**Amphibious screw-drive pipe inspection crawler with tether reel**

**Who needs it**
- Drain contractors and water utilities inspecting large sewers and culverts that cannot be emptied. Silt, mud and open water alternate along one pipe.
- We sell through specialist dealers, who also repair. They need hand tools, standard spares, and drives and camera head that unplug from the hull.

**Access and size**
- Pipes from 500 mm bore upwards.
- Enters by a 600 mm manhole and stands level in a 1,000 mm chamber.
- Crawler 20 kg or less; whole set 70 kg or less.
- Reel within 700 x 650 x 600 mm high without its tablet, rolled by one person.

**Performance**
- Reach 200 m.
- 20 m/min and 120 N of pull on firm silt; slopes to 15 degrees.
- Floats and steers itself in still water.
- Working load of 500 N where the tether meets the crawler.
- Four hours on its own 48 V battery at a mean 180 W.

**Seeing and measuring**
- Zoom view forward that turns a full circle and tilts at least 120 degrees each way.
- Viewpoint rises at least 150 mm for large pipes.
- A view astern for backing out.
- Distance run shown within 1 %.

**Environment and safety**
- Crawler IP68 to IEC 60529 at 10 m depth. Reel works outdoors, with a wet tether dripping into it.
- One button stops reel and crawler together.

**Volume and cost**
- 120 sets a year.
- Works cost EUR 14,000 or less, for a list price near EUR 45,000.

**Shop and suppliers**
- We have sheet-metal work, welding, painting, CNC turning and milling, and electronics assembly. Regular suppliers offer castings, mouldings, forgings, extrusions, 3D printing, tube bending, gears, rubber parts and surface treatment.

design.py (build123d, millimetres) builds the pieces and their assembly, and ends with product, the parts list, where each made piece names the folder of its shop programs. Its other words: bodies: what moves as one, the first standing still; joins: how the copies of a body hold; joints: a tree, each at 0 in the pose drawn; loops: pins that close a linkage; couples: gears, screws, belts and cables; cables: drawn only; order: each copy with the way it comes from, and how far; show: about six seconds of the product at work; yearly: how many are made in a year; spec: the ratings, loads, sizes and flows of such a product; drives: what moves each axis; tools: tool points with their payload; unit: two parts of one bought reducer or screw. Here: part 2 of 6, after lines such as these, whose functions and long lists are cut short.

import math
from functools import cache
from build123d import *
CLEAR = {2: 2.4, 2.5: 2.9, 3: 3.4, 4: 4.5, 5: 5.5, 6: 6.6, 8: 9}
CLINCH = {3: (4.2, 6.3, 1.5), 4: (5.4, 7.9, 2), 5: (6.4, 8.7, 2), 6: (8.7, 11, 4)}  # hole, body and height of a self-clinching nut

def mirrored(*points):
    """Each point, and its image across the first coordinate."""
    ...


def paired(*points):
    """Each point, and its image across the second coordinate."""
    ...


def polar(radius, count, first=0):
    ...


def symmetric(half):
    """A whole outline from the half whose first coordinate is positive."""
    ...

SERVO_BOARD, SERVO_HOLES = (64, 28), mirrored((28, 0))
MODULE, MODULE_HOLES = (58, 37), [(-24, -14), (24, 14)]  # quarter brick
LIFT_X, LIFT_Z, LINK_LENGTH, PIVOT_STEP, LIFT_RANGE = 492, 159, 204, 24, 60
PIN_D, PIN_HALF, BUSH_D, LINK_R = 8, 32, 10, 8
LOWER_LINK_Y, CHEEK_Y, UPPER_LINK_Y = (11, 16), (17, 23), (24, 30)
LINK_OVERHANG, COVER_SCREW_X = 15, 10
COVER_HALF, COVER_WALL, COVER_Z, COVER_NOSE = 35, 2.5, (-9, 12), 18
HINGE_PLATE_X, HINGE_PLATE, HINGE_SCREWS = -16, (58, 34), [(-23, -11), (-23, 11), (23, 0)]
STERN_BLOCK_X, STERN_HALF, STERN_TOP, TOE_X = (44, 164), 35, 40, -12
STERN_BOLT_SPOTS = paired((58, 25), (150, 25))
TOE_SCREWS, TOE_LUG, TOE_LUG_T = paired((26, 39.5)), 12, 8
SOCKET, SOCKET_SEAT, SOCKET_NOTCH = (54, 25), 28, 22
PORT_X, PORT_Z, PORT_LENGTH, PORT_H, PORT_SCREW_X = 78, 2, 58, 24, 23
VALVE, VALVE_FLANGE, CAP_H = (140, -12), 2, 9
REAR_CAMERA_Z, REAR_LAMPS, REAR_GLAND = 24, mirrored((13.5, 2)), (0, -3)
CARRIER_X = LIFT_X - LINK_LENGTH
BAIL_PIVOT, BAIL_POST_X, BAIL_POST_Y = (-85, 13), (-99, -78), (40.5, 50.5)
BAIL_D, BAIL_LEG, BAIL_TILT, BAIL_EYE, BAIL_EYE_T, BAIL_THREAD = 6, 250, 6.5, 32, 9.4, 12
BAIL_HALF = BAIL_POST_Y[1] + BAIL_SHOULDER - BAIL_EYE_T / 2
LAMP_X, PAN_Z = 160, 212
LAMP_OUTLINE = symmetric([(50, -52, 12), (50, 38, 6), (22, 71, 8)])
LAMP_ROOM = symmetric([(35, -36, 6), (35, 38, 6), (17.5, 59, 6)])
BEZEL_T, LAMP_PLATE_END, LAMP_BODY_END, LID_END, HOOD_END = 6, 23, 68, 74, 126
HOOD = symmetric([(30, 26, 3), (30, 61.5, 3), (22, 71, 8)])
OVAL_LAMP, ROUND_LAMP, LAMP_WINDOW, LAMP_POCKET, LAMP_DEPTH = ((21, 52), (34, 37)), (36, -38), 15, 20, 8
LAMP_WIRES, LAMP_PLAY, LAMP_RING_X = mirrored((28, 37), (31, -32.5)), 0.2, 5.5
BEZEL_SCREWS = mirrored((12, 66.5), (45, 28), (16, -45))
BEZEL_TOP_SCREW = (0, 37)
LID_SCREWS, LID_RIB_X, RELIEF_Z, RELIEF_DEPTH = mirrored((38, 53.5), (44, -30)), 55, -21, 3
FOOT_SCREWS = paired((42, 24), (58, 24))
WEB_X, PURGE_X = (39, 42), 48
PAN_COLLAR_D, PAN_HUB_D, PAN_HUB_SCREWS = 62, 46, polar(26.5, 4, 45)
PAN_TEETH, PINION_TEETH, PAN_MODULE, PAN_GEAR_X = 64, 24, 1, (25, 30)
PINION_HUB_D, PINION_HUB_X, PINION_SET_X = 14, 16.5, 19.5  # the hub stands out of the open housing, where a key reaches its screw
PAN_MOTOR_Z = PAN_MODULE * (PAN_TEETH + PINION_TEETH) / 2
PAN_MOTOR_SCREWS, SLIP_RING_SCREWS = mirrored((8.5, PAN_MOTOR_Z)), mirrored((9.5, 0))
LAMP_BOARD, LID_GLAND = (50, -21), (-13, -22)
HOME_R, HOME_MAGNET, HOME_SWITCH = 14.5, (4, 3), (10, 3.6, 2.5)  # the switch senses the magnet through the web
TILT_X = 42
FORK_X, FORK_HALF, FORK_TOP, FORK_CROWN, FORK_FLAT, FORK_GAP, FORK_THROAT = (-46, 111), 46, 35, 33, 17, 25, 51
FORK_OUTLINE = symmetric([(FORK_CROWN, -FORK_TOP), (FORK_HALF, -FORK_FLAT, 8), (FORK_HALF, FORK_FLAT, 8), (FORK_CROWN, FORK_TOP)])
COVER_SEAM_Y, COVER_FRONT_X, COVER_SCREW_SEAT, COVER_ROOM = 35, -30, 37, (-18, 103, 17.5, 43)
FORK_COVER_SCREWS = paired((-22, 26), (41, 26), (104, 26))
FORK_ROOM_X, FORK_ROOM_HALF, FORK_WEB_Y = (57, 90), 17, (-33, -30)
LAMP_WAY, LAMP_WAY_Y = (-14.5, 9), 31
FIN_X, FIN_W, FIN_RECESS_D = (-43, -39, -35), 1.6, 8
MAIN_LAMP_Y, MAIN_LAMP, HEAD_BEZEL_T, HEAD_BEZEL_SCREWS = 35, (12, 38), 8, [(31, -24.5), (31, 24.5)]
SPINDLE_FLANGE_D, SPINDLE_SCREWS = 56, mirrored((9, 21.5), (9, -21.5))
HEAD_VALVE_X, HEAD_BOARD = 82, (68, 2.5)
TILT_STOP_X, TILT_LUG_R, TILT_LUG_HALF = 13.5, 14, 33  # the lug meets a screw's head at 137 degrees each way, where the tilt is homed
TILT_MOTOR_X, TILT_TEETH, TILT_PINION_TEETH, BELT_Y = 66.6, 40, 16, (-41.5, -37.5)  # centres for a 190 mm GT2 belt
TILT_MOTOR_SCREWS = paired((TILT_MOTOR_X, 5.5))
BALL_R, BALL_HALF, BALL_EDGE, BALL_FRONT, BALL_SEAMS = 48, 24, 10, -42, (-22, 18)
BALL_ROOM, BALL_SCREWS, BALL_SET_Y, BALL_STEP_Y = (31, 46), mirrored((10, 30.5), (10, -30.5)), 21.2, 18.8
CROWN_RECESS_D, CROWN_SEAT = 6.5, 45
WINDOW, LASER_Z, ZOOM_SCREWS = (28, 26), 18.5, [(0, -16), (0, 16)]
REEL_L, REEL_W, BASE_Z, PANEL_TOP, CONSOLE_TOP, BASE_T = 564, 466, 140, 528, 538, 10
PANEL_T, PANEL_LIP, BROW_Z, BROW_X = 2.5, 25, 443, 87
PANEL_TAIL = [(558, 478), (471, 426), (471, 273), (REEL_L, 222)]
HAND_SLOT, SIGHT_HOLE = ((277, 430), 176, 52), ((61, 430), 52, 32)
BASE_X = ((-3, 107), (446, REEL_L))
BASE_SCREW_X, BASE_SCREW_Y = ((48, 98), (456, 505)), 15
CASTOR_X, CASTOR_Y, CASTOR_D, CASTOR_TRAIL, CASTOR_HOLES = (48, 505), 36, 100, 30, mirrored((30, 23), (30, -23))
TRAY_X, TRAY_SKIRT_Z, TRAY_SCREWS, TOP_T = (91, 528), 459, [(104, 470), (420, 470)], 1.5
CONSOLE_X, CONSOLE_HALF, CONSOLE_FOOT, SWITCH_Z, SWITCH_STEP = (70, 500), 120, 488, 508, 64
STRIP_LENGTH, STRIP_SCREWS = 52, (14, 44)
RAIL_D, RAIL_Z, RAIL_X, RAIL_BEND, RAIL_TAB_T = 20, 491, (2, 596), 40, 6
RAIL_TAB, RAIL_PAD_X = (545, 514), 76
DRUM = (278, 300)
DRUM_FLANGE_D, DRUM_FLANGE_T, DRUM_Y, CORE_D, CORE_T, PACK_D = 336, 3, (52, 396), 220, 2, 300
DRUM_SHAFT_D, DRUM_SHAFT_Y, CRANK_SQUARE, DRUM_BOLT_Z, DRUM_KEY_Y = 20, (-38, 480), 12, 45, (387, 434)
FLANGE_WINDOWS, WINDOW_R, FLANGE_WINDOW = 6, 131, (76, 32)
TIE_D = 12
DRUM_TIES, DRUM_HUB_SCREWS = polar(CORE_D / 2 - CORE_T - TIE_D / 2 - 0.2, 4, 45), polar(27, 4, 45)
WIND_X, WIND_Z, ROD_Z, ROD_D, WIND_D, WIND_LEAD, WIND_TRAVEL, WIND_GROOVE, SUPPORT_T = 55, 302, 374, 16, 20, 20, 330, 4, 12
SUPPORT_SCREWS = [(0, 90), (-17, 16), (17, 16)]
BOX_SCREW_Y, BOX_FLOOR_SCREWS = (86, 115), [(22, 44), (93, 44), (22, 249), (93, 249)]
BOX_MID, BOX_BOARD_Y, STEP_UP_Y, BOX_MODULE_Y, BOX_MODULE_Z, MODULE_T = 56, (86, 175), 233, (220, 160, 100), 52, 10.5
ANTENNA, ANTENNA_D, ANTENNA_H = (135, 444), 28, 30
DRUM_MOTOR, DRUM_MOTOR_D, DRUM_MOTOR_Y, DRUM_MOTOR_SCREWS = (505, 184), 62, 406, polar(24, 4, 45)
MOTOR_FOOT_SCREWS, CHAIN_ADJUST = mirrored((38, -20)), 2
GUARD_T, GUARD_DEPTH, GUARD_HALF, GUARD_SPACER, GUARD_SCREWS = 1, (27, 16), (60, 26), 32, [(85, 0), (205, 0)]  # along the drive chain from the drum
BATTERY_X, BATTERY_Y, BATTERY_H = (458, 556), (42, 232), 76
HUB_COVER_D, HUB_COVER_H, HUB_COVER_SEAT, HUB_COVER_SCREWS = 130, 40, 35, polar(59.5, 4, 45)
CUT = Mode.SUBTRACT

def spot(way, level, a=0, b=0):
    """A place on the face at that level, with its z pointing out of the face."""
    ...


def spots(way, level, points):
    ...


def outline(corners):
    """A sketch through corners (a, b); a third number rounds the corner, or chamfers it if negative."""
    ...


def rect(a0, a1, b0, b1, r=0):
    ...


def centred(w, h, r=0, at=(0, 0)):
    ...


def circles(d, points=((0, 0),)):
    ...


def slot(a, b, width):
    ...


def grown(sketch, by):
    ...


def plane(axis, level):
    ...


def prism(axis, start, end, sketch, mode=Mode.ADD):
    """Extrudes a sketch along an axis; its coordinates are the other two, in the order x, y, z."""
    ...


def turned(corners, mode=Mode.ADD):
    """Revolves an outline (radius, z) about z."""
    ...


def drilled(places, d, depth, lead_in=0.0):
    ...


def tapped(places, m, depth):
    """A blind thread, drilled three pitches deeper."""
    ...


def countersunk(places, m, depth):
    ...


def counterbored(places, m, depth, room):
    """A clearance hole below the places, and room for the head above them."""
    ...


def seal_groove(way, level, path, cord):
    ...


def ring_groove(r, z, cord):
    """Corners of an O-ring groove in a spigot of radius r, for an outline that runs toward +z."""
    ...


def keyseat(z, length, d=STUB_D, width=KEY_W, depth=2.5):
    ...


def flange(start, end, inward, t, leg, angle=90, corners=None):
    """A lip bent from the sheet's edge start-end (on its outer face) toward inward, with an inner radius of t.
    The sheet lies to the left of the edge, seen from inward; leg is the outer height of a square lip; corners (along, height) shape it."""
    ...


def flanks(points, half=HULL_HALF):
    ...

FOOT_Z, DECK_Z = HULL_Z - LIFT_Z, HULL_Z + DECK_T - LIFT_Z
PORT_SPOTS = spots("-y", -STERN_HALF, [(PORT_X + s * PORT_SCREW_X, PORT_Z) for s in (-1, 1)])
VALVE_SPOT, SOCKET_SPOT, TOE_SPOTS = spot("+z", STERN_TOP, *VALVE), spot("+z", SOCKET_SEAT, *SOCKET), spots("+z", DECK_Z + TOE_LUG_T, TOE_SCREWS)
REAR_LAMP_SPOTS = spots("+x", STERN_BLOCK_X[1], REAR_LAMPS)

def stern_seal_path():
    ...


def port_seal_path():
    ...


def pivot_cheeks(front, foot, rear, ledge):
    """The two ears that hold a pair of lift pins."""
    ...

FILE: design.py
def make_stern_block():
    x0, x1 = STERN_BLOCK_X
    with BuildPart() as p:
        prism("z", FOOT_Z, STERN_TOP, rect(x0, x1, -STERN_HALF, STERN_HALF, 3))
        prism("z", SOCKET_SEAT, STERN_TOP, rect(x0 - 8, SOCKET[0] + SOCKET_NOTCH / 2, SOCKET[1] - SOCKET_NOTCH / 2, STERN_HALF + 8, 7.5), CUT)
        chamfer(p.edges().group_by(Axis.Z)[-1], 1)
        root = [(x0 + 1, 4), (x0 + 1, FOOT_Z)]
        pivot_cheeks(TOE_X, FOOT_Z, [(PIVOT_STEP + LINK_R, 4), *root], [(12, 4, 3.5), *root])
        prism("z", FOOT_Z, 4, rect(x0 - 4, x0, -CHEEK_Y[0], CHEEK_Y[0]) - rect(x0 - 12, x0, -CHEEK_Y[0], CHEEK_Y[0], 3.2))
        for x, y in TOE_SCREWS:  # lugs that hold the cheeks down on the deck
            flank, tip = math.copysign(UPPER_LINK_Y[1], y), y + math.copysign(4, y)
            lug = [(TOE_LUG, 0.97 * flank), (TOE_LUG, flank), (TOE_LUG / 2, flank, 5.2), (TOE_LUG / 2, tip, 5)]
            prism("z", DECK_Z, DECK_Z + TOE_LUG_T, Pos(x, 0) * outline(symmetric(lug)))
        drilled(TOE_SPOTS, CLEAR[3], TOE_LUG_T)
        for room in ((x0 + 8, x1 - 20, -20, 10), (x0 + 25, x1 - 8, -20, 20), (x0 + 25, x1 - 20, -25, 28)):  # thicker behind the screws and the socket's seat
            prism("z", FOOT_Z, STERN_TOP - 6, rect(*room, 7.5), CUT)
        tapped([SOCKET_SPOT], 12, 7)  # blind unless a sonar is fitted
        prism("z", STERN_TOP - 0.6, STERN_TOP, rect(x0 + 8, x0 + 26, -24, 10, 3.2), CUT)  # recess for the type plate
        seal_groove("-z", FOOT_Z, stern_seal_path(), 2)
        tapped(spots("-z", FOOT_Z, STERN_BOLT_SPOTS), 4, 9)
        prism("y", -STERN_HALF, -19, grown(port_seal_path(), -2.5), CUT)
        seal_groove("-y", -STERN_HALF, port_seal_path(), 1.5)
        tapped(PORT_SPOTS, 3, 6)
        drilled([VALVE_SPOT], 12, 6)
        drilled([spot("+x", x1, 0, REAR_CAMERA_Z)], 16, 8)
        drilled(REAR_LAMP_SPOTS + [spot("+x", x1, *REAR_GLAND)], 10, 14)
    return p.part


def make_port_cover():
    with BuildPart() as p:
        prism("z", 0, 3, centred(PORT_LENGTH, PORT_H, 9))
        drilled(spots("+z", 3, mirrored((PORT_SCREW_X, 0))), CLEAR[3], 3)
    return p.part


def valve_cap(d):
    """A knurled dust cap for the M8 x 1 port of a filling valve."""
    return [(0, -6), (4, -6, -0.7), (4, -2), (3.3, -2), (3.3, 0), (d / 2, 0, -0.5), (d / 2, CAP_H, -1), (0, CAP_H)]


HEAD_CAP, STERN_CAP = valve_cap(28), valve_cap(18)


def make_head_cap():
    with BuildPart() as p:
        turned(HEAD_CAP)
    return p.part


def make_stern_cap():
    with BuildPart() as p:
        turned(STERN_CAP)
    return p.part


def make_carrier():
    front, (px, pz), seat = LAMP_X + LAMP_PLATE_END + 2 - CARRIER_X, BAIL_PIVOT, PAN_Z + LAMP_OUTLINE[0][1] - LIFT_Z
    half = [(front, BAIL_POST_Y[1], 3), (BAIL_POST_X[1], BAIL_POST_Y[1]), (BAIL_POST_X[1] + 20, UPPER_LINK_Y[1], 6), (TOE_X, UPPER_LINK_Y[1])]
    with BuildPart() as p:
        prism("z", DECK_Z, seat, outline([*half, *[(c[0], -c[1], *c[2:]) for c in reversed(half)]]))
        pivot_cheeks(TOE_X, DECK_Z, [(PIVOT_STEP + LINK_R, DECK_Z)], [(12, 4), (12, DECK_Z)])
        prism("z", DECK_Z, seat, rect(TOE_X, TOE_X + 4, -CHEEK_Y[0], CHEEK_Y[0]) - rect(TOE_X, TOE_X + 12, -CHEEK_Y[0], CHEEK_Y[0], 3.2))
        for side in (-1, 1):
            prism("y", side * BAIL_POST_Y[0], side * BAIL_POST_Y[1], outline([(BAIL_POST_X[0], seat), (BAIL_POST_X[0], pz + 15), (BAIL_POST_X[1] - 4, pz + 15), (BAIL_POST_X[1], pz + 8), (BAIL_POST_X[1], seat)]))
        drilled(flanks([BAIL_PIVOT], BAIL_POST_Y[1]), 6, BAIL_POST_Y[1] - BAIL_POST_Y[0])
        prism("z", DECK_Z, seat, rect(-46, TOE_X - 8, -20, 20, 6), CUT)
        countersunk(spots("-z", DECK_Z, [(LAMP_X + x - CARRIER_X, y) for x, y in FOOT_SCREWS]), 4, seat - DECK_Z)
    return p.part


LINK_EYES = [(0, 0), (-LINK_LENGTH, 0)]
ARM_SCREWS = [(COVER_SCREW_X, 0), (-LINK_LENGTH - COVER_SCREW_X, 0)]


def make_lower_link():
    t = LOWER_LINK_Y[1] - LOWER_LINK_Y[0]
    with BuildPart() as p:
        prism("y", -t / 2, t / 2, slot(*LINK_EYES, 2 * LINK_R))
        drilled(spots("+y", t / 2, LINK_EYES), BUSH_D, t)
    return p.part


def make_upper_link():
    t = UPPER_LINK_Y[1] - UPPER_LINK_Y[0]
    with BuildPart() as p:
        prism("y", -t / 2, t / 2, rect(-LINK_LENGTH - LINK_OVERHANG, LINK_OVERHANG, -LINK_R, COVER_Z[1] - COVER_WALL, 2))
        drilled(spots("+y", t / 2, LINK_EYES), BUSH_D, t)
        tapped(spots("+z", COVER_Z[1] - COVER_WALL, ARM_SCREWS), 3, 7)
    return p.part


ARM_COVER_SCREWS = paired(*[(x, sum(UPPER_LINK_Y) / 2) for x, _ in ARM_SCREWS])
HINGE_SPOTS = spots("+z", COVER_Z[1], [(HINGE_PLATE_X + x, y) for x, y in HINGE_SCREWS])


def make_arm_cover():
    front = -LINK_LENGTH - COVER_NOSE
    with BuildPart() as p:
        prism("z", *COVER_Z, outline([(front, -COVER_HALF, 3), (LINK_OVERHANG, -COVER_HALF), (LINK_OVERHANG, COVER_HALF), (front, COVER_HALF, 3)]))
        prism("z", COVER_Z[0], COVER_Z[1] - COVER_WALL, rect(front + COVER_WALL, 40, COVER_WALL - COVER_HALF, COVER_HALF - COVER_WALL, 3.2), CUT)
        drilled(spots("+z", COVER_Z[1], ARM_COVER_SCREWS), CLEAR[3], COVER_WALL)
        drilled(HINGE_SPOTS, 2.5, COVER_WALL)
        prism("z", COVER_Z[1] - 0.5, COVER_Z[1], circles(16, [(front + 38, 0)]) - circles(12, [(front + 38, 0)]), CUT)
        for x in (front + 26, -12):  # notches for cable ties
            for side in (-1, 1):
                prism("z", COVER_Z[1] - COVER_WALL, COVER_Z[1], slot((x, side * (COVER_HALF - 5)), (x, side * (COVER_HALF + 5)), 5), CUT)
    return p.part


def make_wear_plate():
    with BuildPart() as p:
        prism("z", 0, 1, centred(*HINGE_PLATE, 3))
        drilled(spots("+z", 1, HINGE_SCREWS), CLEAR[2.5], 1)
    return p.part


PIN_R = PIN_D / 2 - 0.02
CLIP_Y = UPPER_LINK_Y[1] + 0.1
LIFT_PIN = [(0, -PIN_HALF), (PIN_R, -PIN_HALF, -0.4), (PIN_R, -CLIP_Y - 0.75), (3, -CLIP_Y - 0.75), (3, -CLIP_Y), (PIN_R, -CLIP_Y),
            (PIN_R, CLIP_Y), (3, CLIP_Y), (3, CLIP_Y + 0.75), (PIN_R, CLIP_Y + 0.75), (PIN_R, PIN_HALF, -0.4), (0, PIN_HALF)]
LIFT_SPACER = [(4.1, 0.2 - LOWER_LINK_Y[0]), (7, 0.2 - LOWER_LINK_Y[0], -0.5), (7, LOWER_LINK_Y[0] - 0.2, -0.5), (4.1, LOWER_LINK_Y[0] - 0.2)]


def make_lift_pin():
    with BuildPart() as p:
        turned(LIFT_PIN)
    return p.part


def make_lift_spacer():
    with BuildPart() as p:
        turned(LIFT_SPACER)
    return p.part


BAIL_START = BAIL_EYE - BAIL_THREAD - 4


def make_bail():
    with BuildPart() as p:
        with BuildLine() as path:
            Line((BAIL_START, -BAIL_HALF), (BAIL_LEG, -BAIL_HALF))
            ThreePointArc((BAIL_LEG, -BAIL_HALF), (BAIL_LEG + BAIL_HALF, 0), (BAIL_LEG, BAIL_HALF))
            Line((BAIL_LEG, BAIL_HALF), (BAIL_START, BAIL_HALF))
        sweep(plane("x", BAIL_START) * circles(BAIL_D, [(-BAIL_HALF, 0)]), path.wire())
    return p.part


def make_bail_eye():
    with BuildPart() as p:
        prism("y", -BAIL_EYE_T / 2, BAIL_EYE_T / 2, outline([(-8, -8, 7.5), (BAIL_EYE, -8, 2), (BAIL_EYE, 8, 2), (-8, 8, 7.5)]))
        drilled([spot("+y", BAIL_EYE_T / 2)], 8, BAIL_EYE_T)
        tapped([spot("+x", BAIL_EYE)], 6, BAIL_EYE - BAIL_START + 1)
    return p.part


# ---------------------------------------------------------------- lamp housing and pan drive
def lamp_windows(width):
    return [slot(*[(s * y, z) for y, z in OVAL_LAMP], width) for s in (-1, 1)] + [circles(width + 1, [c]) for c in mirrored(ROUND_LAMP)]


def lamp_seal_path():
    return grown(outline(LAMP_ROOM), 2.2)


def ribbed_outline():
    """The housing's outline, with a rib round each upper lid screw."""
    low, high = Vector(*LAMP_OUTLINE[1][:2]), Vector(*LAMP_OUTLINE[2][:2])
    along = (high - low).normalized()
    middle, out = low + along * along.dot(Vector(*LID_SCREWS[1]) - low), along.cross(Vector(0, 0, 1))
    rib = [(c.X, c.Y, r) for c, r in ((middle - along * 6, 3.2), (middle + out * 8, 4), (middle + along * 6, 3.2))]
    return outline(symmetric([*LAMP_OUTLINE[:2], *rib, LAMP_OUTLINE[2]]))


def relieve_flanks():
    """Steps the lower flanks in, and leaves a boss round each lower lid screw."""
    half, z = LAMP_OUTLINE[0][0], LID_SCREWS[-1][1]
    for side in (-1, 1):
        prism("y", side * (half - RELIEF_DEPTH), side * half, rect(WEB_X[1], LID_END + 1, -70, RELIEF_Z) - rect(LID_RIB_X + 2, LID_END + 9, z - 4, z + 4, 2), CUT)


def make_lamp_bezel():
    with BuildPart() as p:
        prism("x", 0, BEZEL_T, outline(LAMP_OUTLINE))
        for window in lamp_windows(LAMP_WINDOW):
            prism("x", 0, BEZEL_T, window, CUT)
        front = p.faces().sort_by(Axis.X)[0]
        chamfer([e for w in front.inner_wires() for e in w.edges()], 2.5)
        chamfer(p.faces().sort_by(Axis.X)[0].outer_wire().edges(), 1)
        drilled([spot("-x", 0)], PAN_COLLAR_D + 1, BEZEL_T)
        counterbored(spots("-x", 3.2, BEZEL_SCREWS), 3, BEZEL_T, 3.2)
        drilled([spot("-x", 0, *BEZEL_TOP_SCREW)], CLEAR[3], BEZEL_T)
    return p.part


def make_lamp_plate():
    with BuildPart() as p:
        prism("x", BEZEL_T, LAMP_PLATE_END, outline(LAMP_OUTLINE))
        for pocket in lamp_windows(LAMP_POCKET):
            prism("x", BEZEL_T, BEZEL_T + LAMP_DEPTH, pocket, CUT)
        chamfer([e for w in p.faces().sort_by(Axis.X)[0].inner_wires() for e in w.edges()], 0.5)
        drilled([spot("-x", BEZEL_T)], PAN_HUB_D, LAMP_PLATE_END, 0.8)
        prism("x", BEZEL_T + LAMP_DEPTH + 3, LAMP_PLATE_END, outline(symmetric([(33, 31, 4), (33, 37, 4), (16.5, 57, 4)])), CUT)  # lightening
        drilled([spot("+x", LAMP_PLATE_END, 0, PAN_MOTOR_Z)], PINION_HUB_D + 2, LAMP_PLATE_END - PINION_HUB_X + 0.5)
        drilled(spots("-x", BEZEL_T, LAMP_WIRES), 4, LAMP_PLATE_END)
        drilled(spots("-x", BEZEL_T, BEZEL_SCREWS), CLEAR[3], LAMP_PLATE_END)
        tapped(spots("-x", BEZEL_T, PAN_HUB_SCREWS), 3, 7)
        tapped([spot("-x", BEZEL_T, *BEZEL_TOP_SCREW)], 3, 5)
    return p.part


LAMP_BOARD_SPOTS = spots("+x", LAMP_BOARD[0], [(y, LAMP_BOARD[1] + z) for y, z in SERVO_HOLES])
WEB_HOLES = mirrored((24, 30), (27, -4))


def make_lamp_housing():
    bottom, top = LAMP_OUTLINE[0][1], LAMP_OUTLINE[2][1]
    with BuildPart() as p:
        prism("x", LAMP_PLATE_END, LID_RIB_X, outline(LAMP_OUTLINE))
        prism("x", LID_RIB_X, LAMP_BODY_END, ribbed_outline())
        relieve_flanks()
        prism("x", LAMP_PLATE_END, WEB_X[0], outline(LAMP_ROOM), CUT)
        prism("x", WEB_X[1], LAMP_BODY_END, outline(LAMP_ROOM), CUT)
        for y, z in SERVO_HOLES:
            wall, tip = math.copysign(LAMP_ROOM[0][0], y), y - math.copysign(4, y)
            boss = [(wall * 1.02, 7.5), (wall, 7.5), (wall, 4, 3.2), (tip, 4, 3.8)]
            prism("x", WEB_X[1], LAMP_BOARD[0], Pos(0, LAMP_BOARD[1]) * outline([*boss, *[(c[0], -c[1], *c[2:]) for c in reversed(boss)]]))
        for side in (-1, 1):  # recesses for the bail's posts
            prism("y", side * (BAIL_POST_Y[0] - 0.5), side * 60, rect(CARRIER_X - LAMP_X + BAIL_POST_X[0] - 1, CARRIER_X - LAMP_X + BAIL_POST_X[1] + 1, -70, 19, 2.2), CUT)
        seal_groove("-x", LAMP_PLATE_END, lamp_seal_path(), 1.5)
        seal_groove("+x", LAMP_BODY_END, lamp_seal_path(), 1.5)
        tapped(spots("-x", LAMP_PLATE_END, BEZEL_SCREWS), 3, 6.5)
        tapped(spots("+x", LAMP_BODY_END, LID_SCREWS), 3, 7)
        tapped(spots("-z", bottom, FOOT_SCREWS), 4, 9)
        tapped(LAMP_BOARD_SPOTS, 2.5, 5.5)
        web = WEB_X[1] - WEB_X[0]
        drilled([spot("+x", WEB_X[1])], 13, web)
        drilled(spots("+x", WEB_X[1], SLIP_RING_SCREWS), 2.5, web)
        drilled([spot("+x", WEB_X[1], 0, PAN_MOTOR_Z)], 7, web)
        drilled(spots("+x", WEB_X[1], WEB_HOLES), 10, web)
        countersunk(spots("-x", WEB_X[0], PAN_MOTOR_SCREWS), 3, web)
        drilled([spot("+z", top, PURGE_X)], 10, 3)
        drilled([spot("+z", top, PURGE_X)], 5, 13)
    return p.part


LID_GLAND_SPOT = spot("+x", LID_END, *LID_GLAND)
HOOD_HOLES = [(HOOD_END - 9, 38), (HOOD_END - 9, 50)]


def make_lamp_lid():
    half = HOOD[0][0]
    with BuildPart() as p:
        prism("x", LAMP_BODY_END, LID_END, ribbed_outline())
        relieve_flanks()
        prism("x", LID_END, HOOD_END, outline(HOOD))
        prism("x", LAMP_BODY_END, LID_END - 2.5, rect(-33, 33, -10, 33, 5.5), CUT)
        prism("x", LAMP_BODY_END, HOOD_END - 16, outline(symmetric([(24, 30, 5.5), (24, 50, 5.5), (17, 59, 5.5)])), CUT)
        for side in (-1, 1):
            prism("y", side * (half - 2), side * half, rect(LID_END + 6, HOOD_END - 3, 31, 56, 3), CUT)
            prism("y", side * (half - 4), side * half, rect(LID_END + 6, HOOD_END - 14, 31, 56, 3), CUT)  # leaves a pad for the two holes
        tapped(flanks(HOOD_HOLES, half - 2), 3, 6)
        drilled(spots("+x", LID_END, LID_SCREWS), CLEAR[3], LID_END - LAMP_BODY_END)
        drilled([LID_GLAND_SPOT], 10, LID_END - LAMP_BODY_END)
    return p.part


PAN_BEARING_X, PAN_COLLAR_X, PAN_SHIM = 6, -5, 0.2  # the shim parts the outer rings, so that the nut takes the play out of the pair
PAN_CLIP, PAN_CLIP_GROOVE = (32.5, 39, 1.5), 1.6  # a spiral ring in the DIN 472 groove; a circlip's lugs would reach the inner ring and the nut
PAN_BEARING_END, HUB_R = PAN_BEARING_X + 14 + PAN_SHIM, PAN_HUB_D / 2 - 0.03
PAN_HUB = [(19, PAN_COLLAR_X, -0.5), (PAN_COLLAR_D / 2, PAN_COLLAR_X, -1), (PAN_COLLAR_D / 2, BEZEL_T), (HUB_R, BEZEL_T), *ring_groove(HUB_R, 12, 1.5), (HUB_R, 24, -0.8), (18.5, 24, -0.5), (18.5, PAN_BEARING_END + PAN_CLIP_GROOVE),
           (PAN_CLIP[1] / 2, PAN_BEARING_END + PAN_CLIP_GROOVE), (PAN_CLIP[1] / 2, PAN_BEARING_END), (18.5, PAN_BEARING_END), (18.5, PAN_BEARING_X), (16, PAN_BEARING_X), (16, 2), (19, 2)]  # 6805 seats, DIN 472 groove, 28 x 38 x 7 seal


def make_pan_hub():
    with BuildPart() as p:
        turned(PAN_HUB)
        counterbored(spots("-z", PAN_COLLAR_X + 5, PAN_HUB_SCREWS), 3, BEZEL_T, 5)
    return p.part


SPINDLE_FACE = TILT_X + FORK_X[1] - LAMP_X
PAN_THREAD, GEAR_SEAT_D, GEAR_HUB_D, GEAR_FLAT, PAN_SET_X, PAN_GEAR_END = 24, 22, 36, 17, 34, 37.5
PAN_CROSS_HOLE = spot("+x", GEAR_SEAT_D / 2, 0, PAN_SET_X)  # its screw is a cross pin that turns the head; its head seats on the wheel's flat
PAN_SPINDLE = [(7, SPINDLE_FACE - 4, -0.5), (SPINDLE_FLANGE_D / 2, SPINDLE_FACE - 4, -0.5), (SPINDLE_FLANGE_D / 2, SPINDLE_FACE), (14, SPINDLE_FACE), (14, PAN_BEARING_X, -0.5), (12.5, PAN_BEARING_X), (12.5, PAN_BEARING_END - 1.6, -0.3),
               (11.3, PAN_BEARING_END - 1.6), (11.3, PAN_BEARING_END), (PAN_THREAD / 2, PAN_BEARING_END), (PAN_THREAD / 2, PAN_GEAR_X[0], -0.5), (GEAR_SEAT_D / 2 - 0.02, PAN_GEAR_X[0]), (GEAR_SEAT_D / 2 - 0.02, PAN_GEAR_END, -0.5), (7, PAN_GEAR_END, -0.5)]
PAN_NUT_END, PAN_NUT_SLOT, PAN_NUT_NECK = PAN_GEAR_X[0] - 0.3, (3, 1.2), 2  # the neck turns inside the retaining ring
PAN_NUT = [(PAN_THREAD / 2, PAN_BEARING_END), (14.2, PAN_BEARING_END), (14.2, PAN_BEARING_END + PAN_NUT_NECK), (16, PAN_BEARING_END + PAN_NUT_NECK), (16, PAN_NUT_END, -0.4), (PAN_THREAD / 2, PAN_NUT_END)]


def make_pan_nut():
    with BuildPart() as p:
        turned(PAN_NUT)
        prism("z", PAN_NUT_END - PAN_NUT_SLOT[1], PAN_NUT_END, centred(40, PAN_NUT_SLOT[0]), CUT)
    return p.part


def make_pan_spindle():
    with BuildPart() as p:
        turned(PAN_SPINDLE)
        countersunk(spots("+z", SPINDLE_FACE, [(-z, y) for y, z in SPINDLE_SCREWS]), 3, 4)
        drilled([PAN_CROSS_HOLE], 4, 5)
    return p.part


BACKLASH = 0.1


def involute(teeth, module):
    pitch, base = teeth * module / 2, teeth * module / 2 * math.cos(math.radians(20))
    roll = lambda r: math.tan(math.acos(min(base / r, 1))) - math.acos(min(base / r, 1))
    half = lambda r: (math.pi / 2 - BACKLASH / module) / teeth + roll(pitch) - roll(r)
    radii = [pitch - 1.25 * module, pitch - 0.6 * module, pitch, pitch + 0.5 * module, pitch + module]
    at = lambda r, t: (r * math.cos(t), r * math.sin(t))
    rising, falling = [at(r, -half(r)) for r in radii], [at(r, half(r)) for r in reversed(radii)]
    with BuildLine(mode=Mode.PRIVATE) as tooth:
        Spline(*rising)
        Line(rising[-1], falling[0])
        Spline(*falling)
        Line(falling[-1], at(radii[0], 2 * math.pi / teeth - half(radii[0])))
    return Face(Wire([e.rotate(Axis.Z, 360 * k / teeth) for k in range(teeth) for e in tooth.edges()]))


PINION_X = (PAN_GEAR_X[0] - 0.5, PAN_GEAR_X[1] + 0.5)
WHEEL_TIP, PINION_TIP = PAN_MODULE * (PAN_TEETH + 2) / 2, PAN_MODULE * (PINION_TEETH + 2) / 2
PAN_WHEEL = [(GEAR_SEAT_D / 2, PAN_GEAR_X[0], -0.3), (WHEEL_TIP, PAN_GEAR_X[0]), (WHEEL_TIP, PAN_GEAR_X[1]), (GEAR_HUB_D / 2, PAN_GEAR_X[1]), (GEAR_HUB_D / 2, PAN_GEAR_END, -0.4), (GEAR_SEAT_D / 2, PAN_GEAR_END, -0.3)]
PAN_PINION = [(2, PINION_HUB_X, -0.3), (PINION_HUB_D / 2, PINION_HUB_X, -0.4), (PINION_HUB_D / 2, PINION_X[0]), (PINION_TIP, PINION_X[0]), (PINION_TIP, PINION_X[1]), (2, PINION_X[1], -0.3)]
WHEEL_SCREW_SPOT, MAGNET_SPOT, PINION_SET_SPOT = spot("+x", GEAR_FLAT, 0, PAN_SET_X), spot("+z", PAN_GEAR_END, -HOME_R), spot("-x", -PINION_HUB_D / 2, 0, PINION_SET_X)


def gear(blank, teeth, z, hub):
    turned([(min(c[0], PAN_MODULE * (teeth / 2 - 2)), *c[1:]) for c in blank])
    prism("z", *z, involute(teeth, PAN_MODULE) - circles(hub))


def make_pan_wheel():
    with BuildPart() as p:
        gear(PAN_WHEEL, PAN_TEETH, PAN_GEAR_X, GEAR_HUB_D)
        prism("z", PAN_GEAR_X[1], PAN_GEAR_END, rect(GEAR_FLAT, GEAR_HUB_D, -10, 10), CUT)
        drilled([WHEEL_SCREW_SPOT], 4.1, GEAR_FLAT - GEAR_SEAT_D / 2 + 1)
        drilled([MAGNET_SPOT], HOME_MAGNET[0] - 0.1, HOME_MAGNET[1])
    return p.part


def make_pan_pinion():
    with BuildPart() as p:
        gear(PAN_PINION, PINION_TEETH, PINION_X, PINION_HUB_D)
        drilled([PINION_SET_SPOT], 3, PINION_HUB_D / 2 - 1)
    return p.part


# ---------------------------------------------------------------- fork and tilting module
def cover_seal_path():
    return rect(COVER_ROOM[0] - 3, COVER_ROOM[1] + 3, -20.3, 20.3, 7)


HEAD_BOARD_SPOTS, TILT_STOP_SPOT = spots("+y", COVER_SEAM_Y, [(HEAD_BOARD[0] + x, HEAD_BOARD[1] + z) for x, z in SERVO_HOLES]), spot("+y", COVER_SEAM_Y, TILT_STOP_X)
HEAD_CAP_SEAT = FORK_TOP - 1

def make_fork():
    x0, x1 = FORK_X
    with BuildPart() as p:
        prism("x", x0, x1, outline(FORK_OUTLINE))
        for side in (-1, 1):
            prism("x", x0, x0 + LAMP_DEPTH, centred(*MAIN_LAMP, 5.5, (side * MAIN_LAMP_Y, 0)), CUT)
        chamfer([e for w in p.faces().sort_by(Axis.X)[0].inner_wires() for e in w.edges()], 0.5)
        for side in (-1, 1):
            prism("y", side * COVER_SEAM_Y, side * 50, rect(COVER_FRONT_X, x1, -40, 40), CUT)
            for x in FIN_X:  # cooling grooves round the main lamps
                prism("x", x - FIN_W / 2, x + FIN_W / 2, (centred(120, 120) - grown(outline(FORK_OUTLINE), -1)) & rect(*sorted((0, side * 60)), -60, 60), CUT)
            tapped(spots("-x", x0, [(side * y, z) for y, z in HEAD_BEZEL_SCREWS]), 2.5, 6)
            drilled([spot("-x", x0 + LAMP_DEPTH, side * LAMP_WAY_Y, LAMP_WAY[1])], 3.8, LAMP_WAY[0] - x0 - LAMP_DEPTH)  # lamp wires
        prism("z", -FORK_TOP, FORK_TOP, rect(-70, FORK_THROAT, -FORK_GAP, FORK_GAP, 5.5), CUT)
        prism("z", FORK_TOP - 7, FORK_TOP, rect(40, FORK_THROAT + 11, -16, 16, 6), CUT)
        for side, way in ((-1, "-y"), (1, "+y")):  # seats of a 6801 bearing and a 12 x 18 x 3 seal
            seat = [spot(way, side * COVER_SEAM_Y)]
            drilled(seat, 21, 5, 0.4)
            drilled(seat, 18, 8.5)
            drilled(seat, 13, 10)
            seal_groove(way, side * COVER_SEAM_Y, cover_seal_path(), 1.5)
        drilled(flanks([LAMP_WAY], COVER_SEAM_Y), 5, 6.5)
        tapped(flanks(FORK_COVER_SCREWS, COVER_SEAM_Y), 2.5, 6.8)
        prism("y", FORK_WEB_Y[1], COVER_SEAM_Y, rect(*FORK_ROOM_X, -FORK_ROOM_HALF, FORK_ROOM_HALF, 7.5), CUT)
        drilled([spot("-y", -COVER_SEAM_Y, TILT_MOTOR_X)], 18, COVER_SEAM_Y + FORK_WEB_Y[0])
        drilled(spots("-y", -COVER_SEAM_Y, [(TILT_MOTOR_X, 0), (FORK_ROOM_X[1] - 7, 0)]), 6, 5)
        countersunk(spots("-y", FORK_WEB_Y[0], TILT_MOTOR_SCREWS), 2, 3)
        tapped([*HEAD_BOARD_SPOTS, TILT_STOP_SPOT], 2.5, 6)
        drilled(flanks([(FIN_X[1], 0)], FORK_HALF), FIN_RECESS_D, 1.5)
        for side in (-1, 1):  # lightening
            prism("y", side * (FORK_GAP + 2.5), side * COVER_SEAM_Y, rect(18, 36, -FORK_ROOM_HALF, FORK_ROOM_HALF, 5.5), CUT)
        drilled([spot("+x", x1)], SPINDLE_FLANGE_D + 0.04, 4, 0.4)
        drilled([spot("+x", x1)], 14, x1 - FORK_ROOM_X[1])
        seal_groove("+x", x1 - 4, circles(22), 1.5)
        tapped(spots("+x", x1 - 4, SPINDLE_SCREWS), 3, 7)
        drilled([spot("+z", FORK_TOP, HEAD_VALVE_X)], 31, FORK_TOP - HEAD_CAP_SEAT)
        tapped([spot("+z", HEAD_CAP_SEAT, HEAD_VALVE_X)], 12, 7.5)
        drilled([spot("+z", HEAD_CAP_SEAT, HEAD_VALVE_X)], 4, 19)
    return p.part


def make_fork_cover():
    x0, x1, half, depth = COVER_ROOM
    with BuildPart() as p:
        prism("x", COVER_FRONT_X + 0.2, FORK_X[1], outline(FORK_OUTLINE) & rect(COVER_SEAM_Y, 60, -60, 60))
        prism("y", COVER_SEAM_Y, depth, rect(x0, x1, -half, half, 5.5), CUT)
        prism("y", FORK_HALF - 0.5, FORK_HALF, rect(COVER_FRONT_X + 2, 22, -12, 12, 7), CUT)
        counterbored(spots("+y", COVER_SCREW_SEAT, FORK_COVER_SCREWS), 2.5, 3, 8)
    return p.part


def make_head_bezel():
    x0 = FORK_X[0] - HEAD_BEZEL_T
    section = [(FORK_GAP, -FORK_TOP), *FORK_OUTLINE[:4], (FORK_GAP, FORK_TOP)]
    with BuildPart() as p:
        prism("x", x0, FORK_X[0], outline(section))
        rim = p.faces().sort_by(Axis.X)[0].edges()
        chamfer([e for e in rim if e.center().Y > FORK_GAP + 1], 4)
        prism("x", x0, FORK_X[0], centred(MAIN_LAMP[0] - 3, MAIN_LAMP[1] - 3, 4, (MAIN_LAMP_Y, 0)), CUT)
        counterbored(spots("-x", x0 + 4, HEAD_BEZEL_SCREWS), 2.5, 4, 4)
    return p.part


def ball_slice(x0, x1):
    with BuildPart() as p:
        prism("y", -BALL_HALF, BALL_HALF, circles(2 * BALL_R))
        fillet(p.edges().filter_by(GeomType.CIRCLE), BALL_EDGE)
        prism("x", x0, x1, centred(120, 120), Mode.INTERSECT)
    return p.part


def ball_seal_path():
    return centred(BALL_ROOM[0] + 4, BALL_ROOM[1] + 4, 7.5)


BALL_SET_SPOTS, CROWN_SPOT = spots("-x", BALL_SEAMS[0], mirrored((BALL_SET_Y, 0))), spot("+z", CROWN_SEAT)


def make_tilt_body():
    x0, x1 = BALL_SEAMS
    with BuildPart() as p:
        add(ball_slice(x0, x1))
        prism("x", x0, x1 - 3, centred(*BALL_ROOM, 5.5), CUT)
        prism("x", x1 - 3, x1, centred(BALL_ROOM[0] - 4, 20, 5.5), CUT)
        drilled(spots("+x", x1, ZOOM_SCREWS), CLEAR[2], 3)
        for way, x in (("-x", x0), ("+x", x1)):
            seal_groove(way, x, ball_seal_path(), 1.5)
            tapped(spots(way, x, BALL_SCREWS), 2.5, 7)
        drilled(flanks([(0, 0)], BALL_HALF), 12, BALL_HALF - BALL_STEP_Y, 0.4)  # wider past the set screw's hole, so that the O-ring passes it untouched
        drilled(flanks([(0, 0)], BALL_STEP_Y), 10, BALL_STEP_Y - BALL_ROOM[0] / 2, 0.4)
        prism("z", CROWN_SEAT, BALL_R, circles(CROWN_RECESS_D), CUT)
        tapped([CROWN_SPOT], 3, 7)
        drilled(BALL_SET_SPOTS, 3, -x0 - 3)
        for y in (-9, -5, 5, 9):  # cooling grooves over the crown
            prism("y", y - FIN_W / 2, y + FIN_W / 2, circles(2 * BALL_R + 4) - circles(2 * BALL_R - 2), CUT)
    return p.part


def make_tilt_front():
    with BuildPart() as p:
        add(ball_slice(BALL_FRONT, BALL_SEAMS[0]))
        prism("x", BALL_FRONT + 6, BALL_SEAMS[0], centred(*BALL_ROOM, 5.5), CUT)
        prism("x", BALL_FRONT, BALL_FRONT + 3.5, centred(*WINDOW, 3.2), CUT)
        prism("x", BALL_FRONT, BALL_SEAMS[0], centred(WINDOW[0] - 6, WINDOW[1] - 6, 3.2), CUT)
        drilled(spots("-x", BALL_FRONT, paired((0, LASER_Z))), 6, 6)
        counterbored(spots("-x", BALL_SEAMS[0] - 6, BALL_SCREWS), 2.5, 6, 14)
    return p.part


def make_tilt_back():
    with BuildPart() as p:
        add(ball_slice(BALL_SEAMS[1], BALL_R + 1))
        prism("x", BALL_SEAMS[1], BALL_SEAMS[1] + 19, centred(*BALL_ROOM, 5.5), CUT)
        counterbored(spots("+x", BALL_SEAMS[1] + 6, BALL_SCREWS), 2.5, 6, 20)
    return p.part


TRUNNION_END, TRUNNION_FLAT, TRUNNION_RING, TILT_LUG_Y = 42.5, 5.4, 17, (COVER_SEAM_Y + 0.5, COVER_SEAM_Y + 2.5)  # the O-ring lies inboard of the set screw, whose hole is wet
JOURNAL = [(2.25, 15.2, -0.3), (4.98, 15.2, -0.4), *ring_groove(4.98, TRUNNION_RING, 1), (4.98, BALL_STEP_Y), (5.98, BALL_STEP_Y, -0.3), (5.98, BALL_HALF), (6, BALL_HALF + 1), (6, COVER_SEAM_Y), (7, COVER_SEAM_Y)]
CABLE_TRUNNION = [*JOURNAL, (7, TILT_LUG_Y[0]), (TILT_LUG_R, TILT_LUG_Y[0]), (TILT_LUG_R, TILT_LUG_Y[1]), (2.25, TILT_LUG_Y[1], -0.3)]
DRIVE_TRUNNION = [*JOURNAL, (7, COVER_SEAM_Y + 1), (4, COVER_SEAM_Y + 1), (4, TRUNNION_END, -0.3), (2.25, TRUNNION_END, -0.3)]


def trunnion(corners):
    with BuildPart() as p:
        turned(corners)
        prism("x", -6, -TRUNNION_FLAT, rect(-6, 6, BALL_SET_Y - 2.2, BALL_SET_Y + 2.2), CUT)
    return p.part


def make_cable_trunnion():
    hub, root = JOURNAL[-1][0], 2.2
    at = lambda r, turn: polar(r, 1, 180 - turn)[0]
    foot, rim = math.sqrt(hub * (hub + 2 * root)), TILT_LUG_R + 1
    blend = TILT_LUG_HALF + math.degrees(math.asin(root / (hub + root)))
    with BuildPart() as p:
        add(trunnion(CABLE_TRUNNION))
        with BuildSketch(Plane.XY.offset(TILT_LUG_Y[0])):  # all of the collar but the stop lug
            with BuildLine():
                for side in (-1, 1):
                    Line(at(rim, side * TILT_LUG_HALF), at(foot, side * TILT_LUG_HALF))
                    RadiusArc(at(foot, side * TILT_LUG_HALF), at(hub, side * blend), -side * root)
                ThreePointArc(at(hub, blend), (hub, 0), at(hub, -blend))
                ThreePointArc(at(rim, TILT_LUG_HALF), (rim, 0), at(rim, -TILT_LUG_HALF))
            make_face()
        extrude(amount=TILT_LUG_Y[1] - TILT_LUG_Y[0], mode=CUT)
    return p.part


def make_drive_trunnion():
    with BuildPart() as p:
        add(trunnion(DRIVE_TRUNNION))
        prism("x", -6, -3.5, rect(-6, 6, COVER_SEAM_Y + 1.5, 50), CUT)
    return p.part


# ---------------------------------------------------------------- reel frame
SLOPE = math.degrees(math.atan2(PANEL_TOP - BROW_Z, BROW_X))
BROW = Pos(0, 0, BROW_Z) * Rot(0, -SLOPE, 0)  # x up the slope, z out of it
SUPPORT_SPOTS = [(WIND_X + x, WIND_Z + z) for x, z in SUPPORT_SCREWS]
DRUM_BOLTS = [(DRUM[0], DRUM[1] + s * DRUM_BOLT_Z) for s in (-1, 1)]
EARTH_SCREW, LIP_SCREW, STRIP_Y = (73, 181), (17, 156), 17
HUB_CABLE_HOLE, GROMMET_D = (DRUM[0] + 44, DRUM[1] - 14), 12
STRIP_SPOTS = [BROW * Pos(s, STRIP_Y) for s in STRIP_SCREWS]
HUB_COVER_SPOTS = spots("+y", 0, [(DRUM[0] + x, DRUM[1] + z) for x, z in HUB_COVER_SCREWS])
DRIVE_CENTRES = math.dist(DRUM, DRUM_MOTOR)
GUARD_SPOTS = spots("+y", 0, [[a + (b - a) * along / DRIVE_CENTRES for a, b in zip(DRUM, DRUM_MOTOR)] for along, _ in GUARD_SCREWS])


@cache
def panel():
    t, edge, a = PANEL_T, 2 * PANEL_T, math.radians(SLOPE)
    foot, brow = (edge, BASE_Z + edge), (edge, BROW_Z - edge * math.tan(math.pi / 4 - a / 2))
    crest, back, heel = (BROW_X + edge * math.tan(a / 2), PANEL_TOP - edge), (PANEL_TAIL[0][0], PANEL_TOP - edge), (REEL_L, BASE_Z + edge)
    with BuildPart() as p:
        prism("y", 0, t, outline([foot, brow, crest, back, *[(*c, 3) for c in PANEL_TAIL], heel]))
        for (x0, z0), (x1, z1) in ((foot, brow), (brow, crest), (crest, back), (heel, foot)):
            start, end = Vector(x0, 0, z0), Vector(x1, 0, z1)
            flange(start + (end - start).normalized() * 1.5, end - (end - start).normalized() * 1.5, (0, 1, 0), t, PANEL_LIP)
        for (x, z), length, height in (HAND_SLOT, SIGHT_HOLE):
            prism("y", 0, t, slot((x - (length - height) / 2, z), (x + (length - height) / 2, z), height), CUT)
        drilled([spot("-y", 0, *DRUM)], 66, t)
        drilled(spots("-y", 0, DRUM_BOLTS), CLEAR[8], t)
        drilled(spots("-y", 0, [*SUPPORT_SPOTS, *TRAY_SCREWS, (RAIL_PAD_X, RAIL_Z)]), CLEAR[5], t)
        drilled([spot("-y", 0, *RAIL_TAB)], CLINCH[6][0], t)
        drilled(spots("-z", BASE_Z, [(x, BASE_SCREW_Y) for pair in BASE_SCREW_X for x in pair]), CLEAR[6], t)
        drilled(STRIP_SPOTS, CLINCH[4][0], t)
    return p.part


def make_right_panel():
    with BuildPart() as p:
        add(panel())
        drilled([spot("-y", 0, *EARTH_SCREW)], CLEAR[5], PANEL_T)
        drilled([spot("-x", 0, *LIP_SCREW)], CLINCH[4][0], PANEL_T)
    return p.part


def make_left_panel():
    with BuildPart() as p:
        add(mirror(panel(), Plane.XZ, mode=Mode.PRIVATE))
        prism("x", 0, PANEL_T, rect(-40, -15, WIND_Z - 23, WIND_Z + 25), CUT)
        drilled(HUB_COVER_SPOTS, CLINCH[4][0], PANEL_T)
        drilled(GUARD_SPOTS, CLEAR[4], PANEL_T)
        drilled([spot("+y", 0, *HUB_CABLE_HOLE)], GROMMET_D, PANEL_T)
        drilled([spot("+y", 0, *ANTENNA)], 16.4, PANEL_T)
    return p.part


def across(points):
    """Each point (x, y) of the reel, and its image at the other panel."""
    return [(x, v) for x, y in points for v in (y, REEL_W - y)]


def base_bolts(end):
    return across([(CASTOR_X[end] + x, CASTOR_Y + y) for x, y in CASTOR_HOLES] + [(x, BASE_SCREW_Y) for x in BASE_SCREW_X[end]])


BATTERY_SCREWS = [(sum(BATTERY_X) / 2, BATTERY_Y[0] - 7), (sum(BATTERY_X) / 2, BATTERY_Y[1] + 7)]
MOTOR_FOOT_SPOTS = [(DRUM_MOTOR[0] + x, DRUM_MOTOR_Y + y) for x, y in MOTOR_FOOT_SCREWS]


STEP_UP_SCREWS = [(BOX_MID + x, STEP_UP_Y + y) for x, y in MODULE_HOLES]


def base_plate(end, threads):
    with BuildPart() as p:
        prism("z", -BASE_T, 0, rect(*BASE_X[end], 0, REEL_W, 3))
        for m, points in {6: base_bolts(end), **threads}.items():
            drilled(spots("+z", 0, points), m, BASE_T)
    return p.part


def make_front_base():
    """It is the step-up converter's heat sink: 35 W at full load warm that by 35 K."""
    return base_plate(0, {4: BOX_FLOOR_SCREWS, 3: STEP_UP_SCREWS})


def make_rear_base():
    return base_plate(1, {5: BATTERY_SCREWS + MOTOR_FOOT_SPOTS})


TRAY_Z, TRAY_HALF = PANEL_TOP - PANEL_T, REEL_W / 2 - PANEL_T


def make_top_tray():
    t, drop, down = TOP_T, TRAY_Z - TRAY_SKIRT_Z, (0, 0, -1)
    x0, x1, y = TRAY_X[0] + 2 * t, TRAY_X[1] - 2 * t, TRAY_HALF - 2 * t
    length = x1 - x0 - 2
    with BuildPart() as p:
        prism("z", -t, 0, rect(x0, x1, -y, y))
        flange((x1 - 1, -y, 0), (x0 + 1, -y, 0), down, t, 0, corners=[(length, drop, 3), (70, drop, 3), (0, 20, 3)])
        flange((x0 + 1, y, 0), (x1 - 1, y, 0), down, t, 0, corners=[(length, 20, 3), (length - 70, drop, 3), (0, drop, 3)])
        flange((x1, y - 1, 0), (x1, 1 - y, 0), down, t, 20)
        flange((x0, 1 - y, 0), (x0, 5 - CONSOLE_HALF, 0), down, t, 44)
        flange((x0, CONSOLE_HALF - 5, 0), (x0, y - 1, 0), down, t, 44)
        drilled(flanks([(x, z - TRAY_Z) for x, z in TRAY_SCREWS], TRAY_HALF), CLINCH[5][0], t)
    return p.part


SWITCH_SPOTS = spots("-x", CONSOLE_X[0], [(k * SWITCH_STEP, SWITCH_Z - CONSOLE_TOP) for k in (1, 0, -1)])


def make_console():
    t, low, deep, down = TOP_T, CONSOLE_TOP - TRAY_Z, CONSOLE_TOP - CONSOLE_FOOT, (0, 0, -1)
    x0, x1, y = CONSOLE_X[0] + 2 * t, CONSOLE_X[1] - 2 * t, CONSOLE_HALF - 2 * t
    length, cheek = x1 - x0 - 2, TRAY_X[0] - x0 - 1.5
    with BuildPart() as p:
        prism("z", -t, 0, rect(x0, x1, -y, y))
        flange((x1 - 1, -y, 0), (x0 + 1, -y, 0), down, t, 0, corners=[(length, deep, 2), (length - cheek, deep, 2), (length - cheek, low), (0, low)])
        flange((x0 + 1, y, 0), (x1 - 1, y, 0), down, t, 0, corners=[(length, low), (cheek, low), (cheek, deep, 2), (0, deep, 2)])
        flange((x1, y - 1, 0), (x1, 1 - y, 0), down, t, low)
        flange((x0, 1 - y, 0), (x0, y - 1, 0), down, t, deep)
        drilled(SWITCH_SPOTS, 22.4, t)
    return p.part


STRIP_HOLES = [(s, y - REEL_W / 2) for s, y in across([(s, STRIP_Y) for s in STRIP_SCREWS])]


def make_front_strip():
    half, lip = REEL_W / 2 - 8, REEL_W / 2 - PANEL_LIP - 2
    with BuildPart() as p:
        prism("z", 0, TOP_T, rect(3, 3 + STRIP_LENGTH, -half, half, 4))
        flange((3, -lip, TOP_T), (3, lip, TOP_T), (0, 0, -1), TOP_T, 14, angle=45)
        drilled(spots("+z", TOP_T, STRIP_HOLES), CLEAR[4], TOP_T)
    return p.part


RAIL_HALF, RAIL_LEG, RAIL_WALL = REEL_W / 2 + RAIL_TAB_T + RAIL_D / 2, (RAIL_X[1] - RAIL_X[0]) / 2, 1.5


def make_rail_half():
    with BuildPart() as p:
        with BuildLine() as path:
            FilletPolyline((RAIL_LEG, -RAIL_HALF), (0, -RAIL_HALF), (0, RAIL_HALF), (RAIL_LEG, RAIL_HALF), radius=RAIL_BEND)
        sweep(plane("x", RAIL_LEG) * (circles(RAIL_D, [(-RAIL_HALF, 0)]) - circles(RAIL_D - 2 * RAIL_WALL, [(-RAIL_HALF, 0)])), path.wire())
    return p.part


def make_rail_tab():
    with BuildPart() as p:
        prism("z", 0, RAIL_TAB_T, outline([(-10, RAIL_Z - RAIL_TAB[1] - 7, 2), (10, RAIL_Z - RAIL_TAB[1] - 7, 2), (10, 10, 9.5), (-10, 10, 9.5)]))
        drilled([spot("+z", RAIL_TAB_T)], CLEAR[6], RAIL_TAB_T)
    return p.part


def make_rail_pad():
    with BuildPart() as p:
        prism("z", 0, RAIL_TAB_T, centred(36, 16, 3))
        drilled([spot("+z", RAIL_TAB_T)], 5, RAIL_TAB_T)
    return p.part


# ---------------------------------------------------------------- drum; z across the reel
DRUM_WIDTH = DRUM_Y[1] - DRUM_Y[0]
SHAFT_PORT_Y, SHAFT_BORE, SHAFT_BORE_DEPTH, DRUM_KEYS, DRUM_HUB_L, DRUM_SET_Z = 414, 9, 70, (16, 25), 18, 12
FLANGE_PORT, CORE_PORT_Z = (0, 46), DRUM_WIDTH - 14
RING_SOCKET, RING_SLOT, RING_TAB_Y = (13, 10), 4, DRUM_SHAFT_Y[1] - 4.5  # the slip ring's rotor stands free in the shaft, and a tab in a slot turns it


def make_drum_flange():
    with BuildPart() as p:
        with BuildSketch():
            Circle(DRUM_FLANGE_D / 2)
            with PolarLocations(WINDOW_R, FLANGE_WINDOWS, 90):
                SlotOverall(*FLANGE_WINDOW, rotation=90, mode=CUT)
        extrude(amount=DRUM_FLANGE_T)
        top = DRUM_FLANGE_T
        drilled([spot("+z", top)], DRUM_SHAFT_D + 0.4, top)
        drilled(spots("+z", top, DRUM_HUB_SCREWS), CLEAR[5], top)
        drilled(spots("+z", top, DRUM_TIES), CLEAR[6], top)
        drilled([spot("+z", top, *FLANGE_PORT)], GROMMET_D, top)
    return p.part


def make_drum_core():
    with BuildPart() as p:
        prism("z", 0, DRUM_WIDTH, circles(CORE_D) - circles(CORE_D - 2 * CORE_T))
        drilled([spot("+y", CORE_D / 2, 0, CORE_PORT_Z)], 14, 4)
    return p.part


DRUM_TIE = [(0, 0), (TIE_D / 2, 0, -0.5), (TIE_D / 2, DRUM_WIDTH, -0.5), (0, DRUM_WIDTH)]


def make_drum_tie():
    with BuildPart() as p:
        turned(DRUM_TIE)
        tapped([spot("-z", 0), spot("+z", DRUM_WIDTH)], 6, 15)
    return p.part


DRUM_HUB = [(DRUM_SHAFT_D / 2, 0, -0.5), (34, 0, -0.5), (34, 7, -0.5), (18, 7), (18, DRUM_HUB_L, -0.5), (DRUM_SHAFT_D / 2, DRUM_HUB_L, -0.5)]
DRUM_KEYWAY = DRUM_SHAFT_D / 2 + 2.8


def make_drum_hub():
    with BuildPart() as p:
        turned(DRUM_HUB)
        prism("z", 0, DRUM_HUB_L, rect(0, DRUM_KEYWAY, -3, 3), CUT)
        drilled(spots("-z", 0, DRUM_HUB_SCREWS), 5, 7)
        drilled([spot("-x", -18, 0, DRUM_SET_Z)], 6, 9)
    return p.part


DRUM_SHAFT_R, SQUARE_END = DRUM_SHAFT_D / 2 - 0.01, DRUM_SHAFT_Y[0] + 14
DRUM_SHAFT = [(0, DRUM_SHAFT_Y[0]), (8, DRUM_SHAFT_Y[0], -1), (8, SQUARE_END), (DRUM_SHAFT_R, SQUARE_END, -1), (DRUM_SHAFT_R, DRUM_SHAFT_Y[1], -1), (0, DRUM_SHAFT_Y[1])]


def make_drum_shaft():
    with BuildPart() as p:
        turned(DRUM_SHAFT)
        prism("z", DRUM_SHAFT_Y[0], SQUARE_END, centred(30, 30) - centred(CRANK_SQUARE, CRANK_SQUARE), CUT)
        drilled([spot("+z", DRUM_SHAFT_Y[1])], SHAFT_BORE, SHAFT_BORE_DEPTH)
        drilled([spot("+z", DRUM_SHAFT_Y[1])], *RING_SOCKET)
        prism("x", 0, DRUM_SHAFT_D / 2, slot((0, RING_TAB_Y - 1), (0, DRUM_SHAFT_Y[1]), RING_SLOT), CUT)
        drilled([spot("+x", DRUM_SHAFT_D / 2, 0, SHAFT_PORT_Y)], 6, DRUM_SHAFT_D / 2)
        for z, length in zip(DRUM_KEY_Y, DRUM_KEYS):
            keyseat(z, length, DRUM_SHAFT_D, 6, 3.5)
    return p.part


def make_motor_bracket():
    t, low, reach = 4, BASE_Z - DRUM_MOTOR[1], DRIVE_CENTRES - DRUM_FLANGE_D / 2 - 5
    toward_drum = Rot(0, 0, math.degrees(math.atan2(DRUM[1] - DRUM_MOTOR[1], DRUM[0] - DRUM_MOTOR[0])))
    with BuildPart() as p:
        prism("y", 0, t, outline([(-46, low + 2 * t), (46, low + 2 * t), (46, 32, -20), (-46, 32, -20)]))
        prism("y", 0, t, toward_drum * outline([(0, -29), (reach, -38, 4), (reach, 38, 4), (0, 29)]))
        flange((-46, t, low + 2 * t), (46, t, low + 2 * t), (0, -1, 0), t, 36)
        drilled([spot("+y", t)], 26, t)
        drilled(spots("+y", t, DRUM_MOTOR_SCREWS), CLEAR[5], t)
        for x, y in MOTOR_FOOT_SCREWS:  # slots that tension the chain
            prism("z", low, low + t, slot((x - CHAIN_ADJUST, y), (x + CHAIN_ADJUST, y), CLEAR[5]), CUT)
    return p.part


def make_chain_guard():
    """A tray over the drive chain; the drum's flange and the motor bracket's tongue close its inner side."""
    t, (deep, shallow), (wide, narrow) = GUARD_T, GUARD_DEPTH, GUARD_HALF
    first, last = 5 - wide, DRIVE_CENTRES + narrow
    corners = [(first, wide), (last, narrow), (last, -narrow), (first, -wide)]
    length, step = math.dist(*corners[:2]) - 2, DRUM_FLANGE_D / 2 - first - 3
    lips = [[(length, shallow, 2), (step, shallow), (step, deep, 2), (0, deep, 2)], None, [(length, deep, 2), (length - step, deep, 2), (length - step, shallow), (0, shallow, 2)], None]
    with BuildPart() as p:
        prism("z", -t, 0, outline(corners))
        for a, b, height, relief, lip in zip(corners, [*corners[1:], corners[0]], (0, shallow, 0, deep), (1, 1, 1, 6), lips):
            inset = (Vector(*b) - Vector(*a)).normalized() * relief
            flange(Vector(*a) + inset, Vector(*b) - inset, (0, 0, -1), t, height, corners=lip)
        drilled([spot("+z", 0)], 42, t)
        drilled([spot("+z", 0, DRIVE_CENTRES)], 32, t)
        drilled(spots("+z", 0, GUARD_SCREWS), CLINCH[4][0], t)
    return p.part


HUB_COVER = [(HUB_COVER_D / 2 - 11, 0), (HUB_COVER_D / 2, 0, -0.5), (HUB_COVER_D / 2, HUB_COVER_H, 1.2), (0, HUB_COVER_H), (0, HUB_COVER_H - 4), (HUB_COVER_D / 2 - 11, HUB_COVER_H - 4)]
REEL_RING_SCREWS = mirrored((17, 0))


def make_hub_cover():
    with BuildPart() as p:
        turned(HUB_COVER)
        counterbored(spots("+z", HUB_COVER_SEAT, HUB_COVER_SCREWS), 4, HUB_COVER_SEAT, HUB_COVER_H - HUB_COVER_SEAT)
        drilled(spots("+z", HUB_COVER_H, REEL_RING_SCREWS), CLEAR[3], 4)
    return p.part


# ---------------------------------------------------------------- level wind; x and z from the screw's axis
ROD_RISE, ROD_SEAT = ROD_Z - WIND_Z, 8


def make_end_support():
    with BuildPart() as p:
        prism("y", 0, SUPPORT_T, outline(symmetric([(24, -18, 8), (24, 26, 6), (14, 40, 8), (14, 99, 6)])))
        drilled([spot("+y", SUPPORT_T)], 24, 6, 0.4)
        drilled([spot("+y", SUPPORT_T)], 18, SUPPORT_T)
        drilled([spot("+y", SUPPORT_T, 0, ROD_RISE)], ROD_D + 0.03, ROD_SEAT, 0.4)
        drilled(spots("+y", SUPPORT_T, SUPPORT_SCREWS), 5, SUPPORT_T)
    return p.part
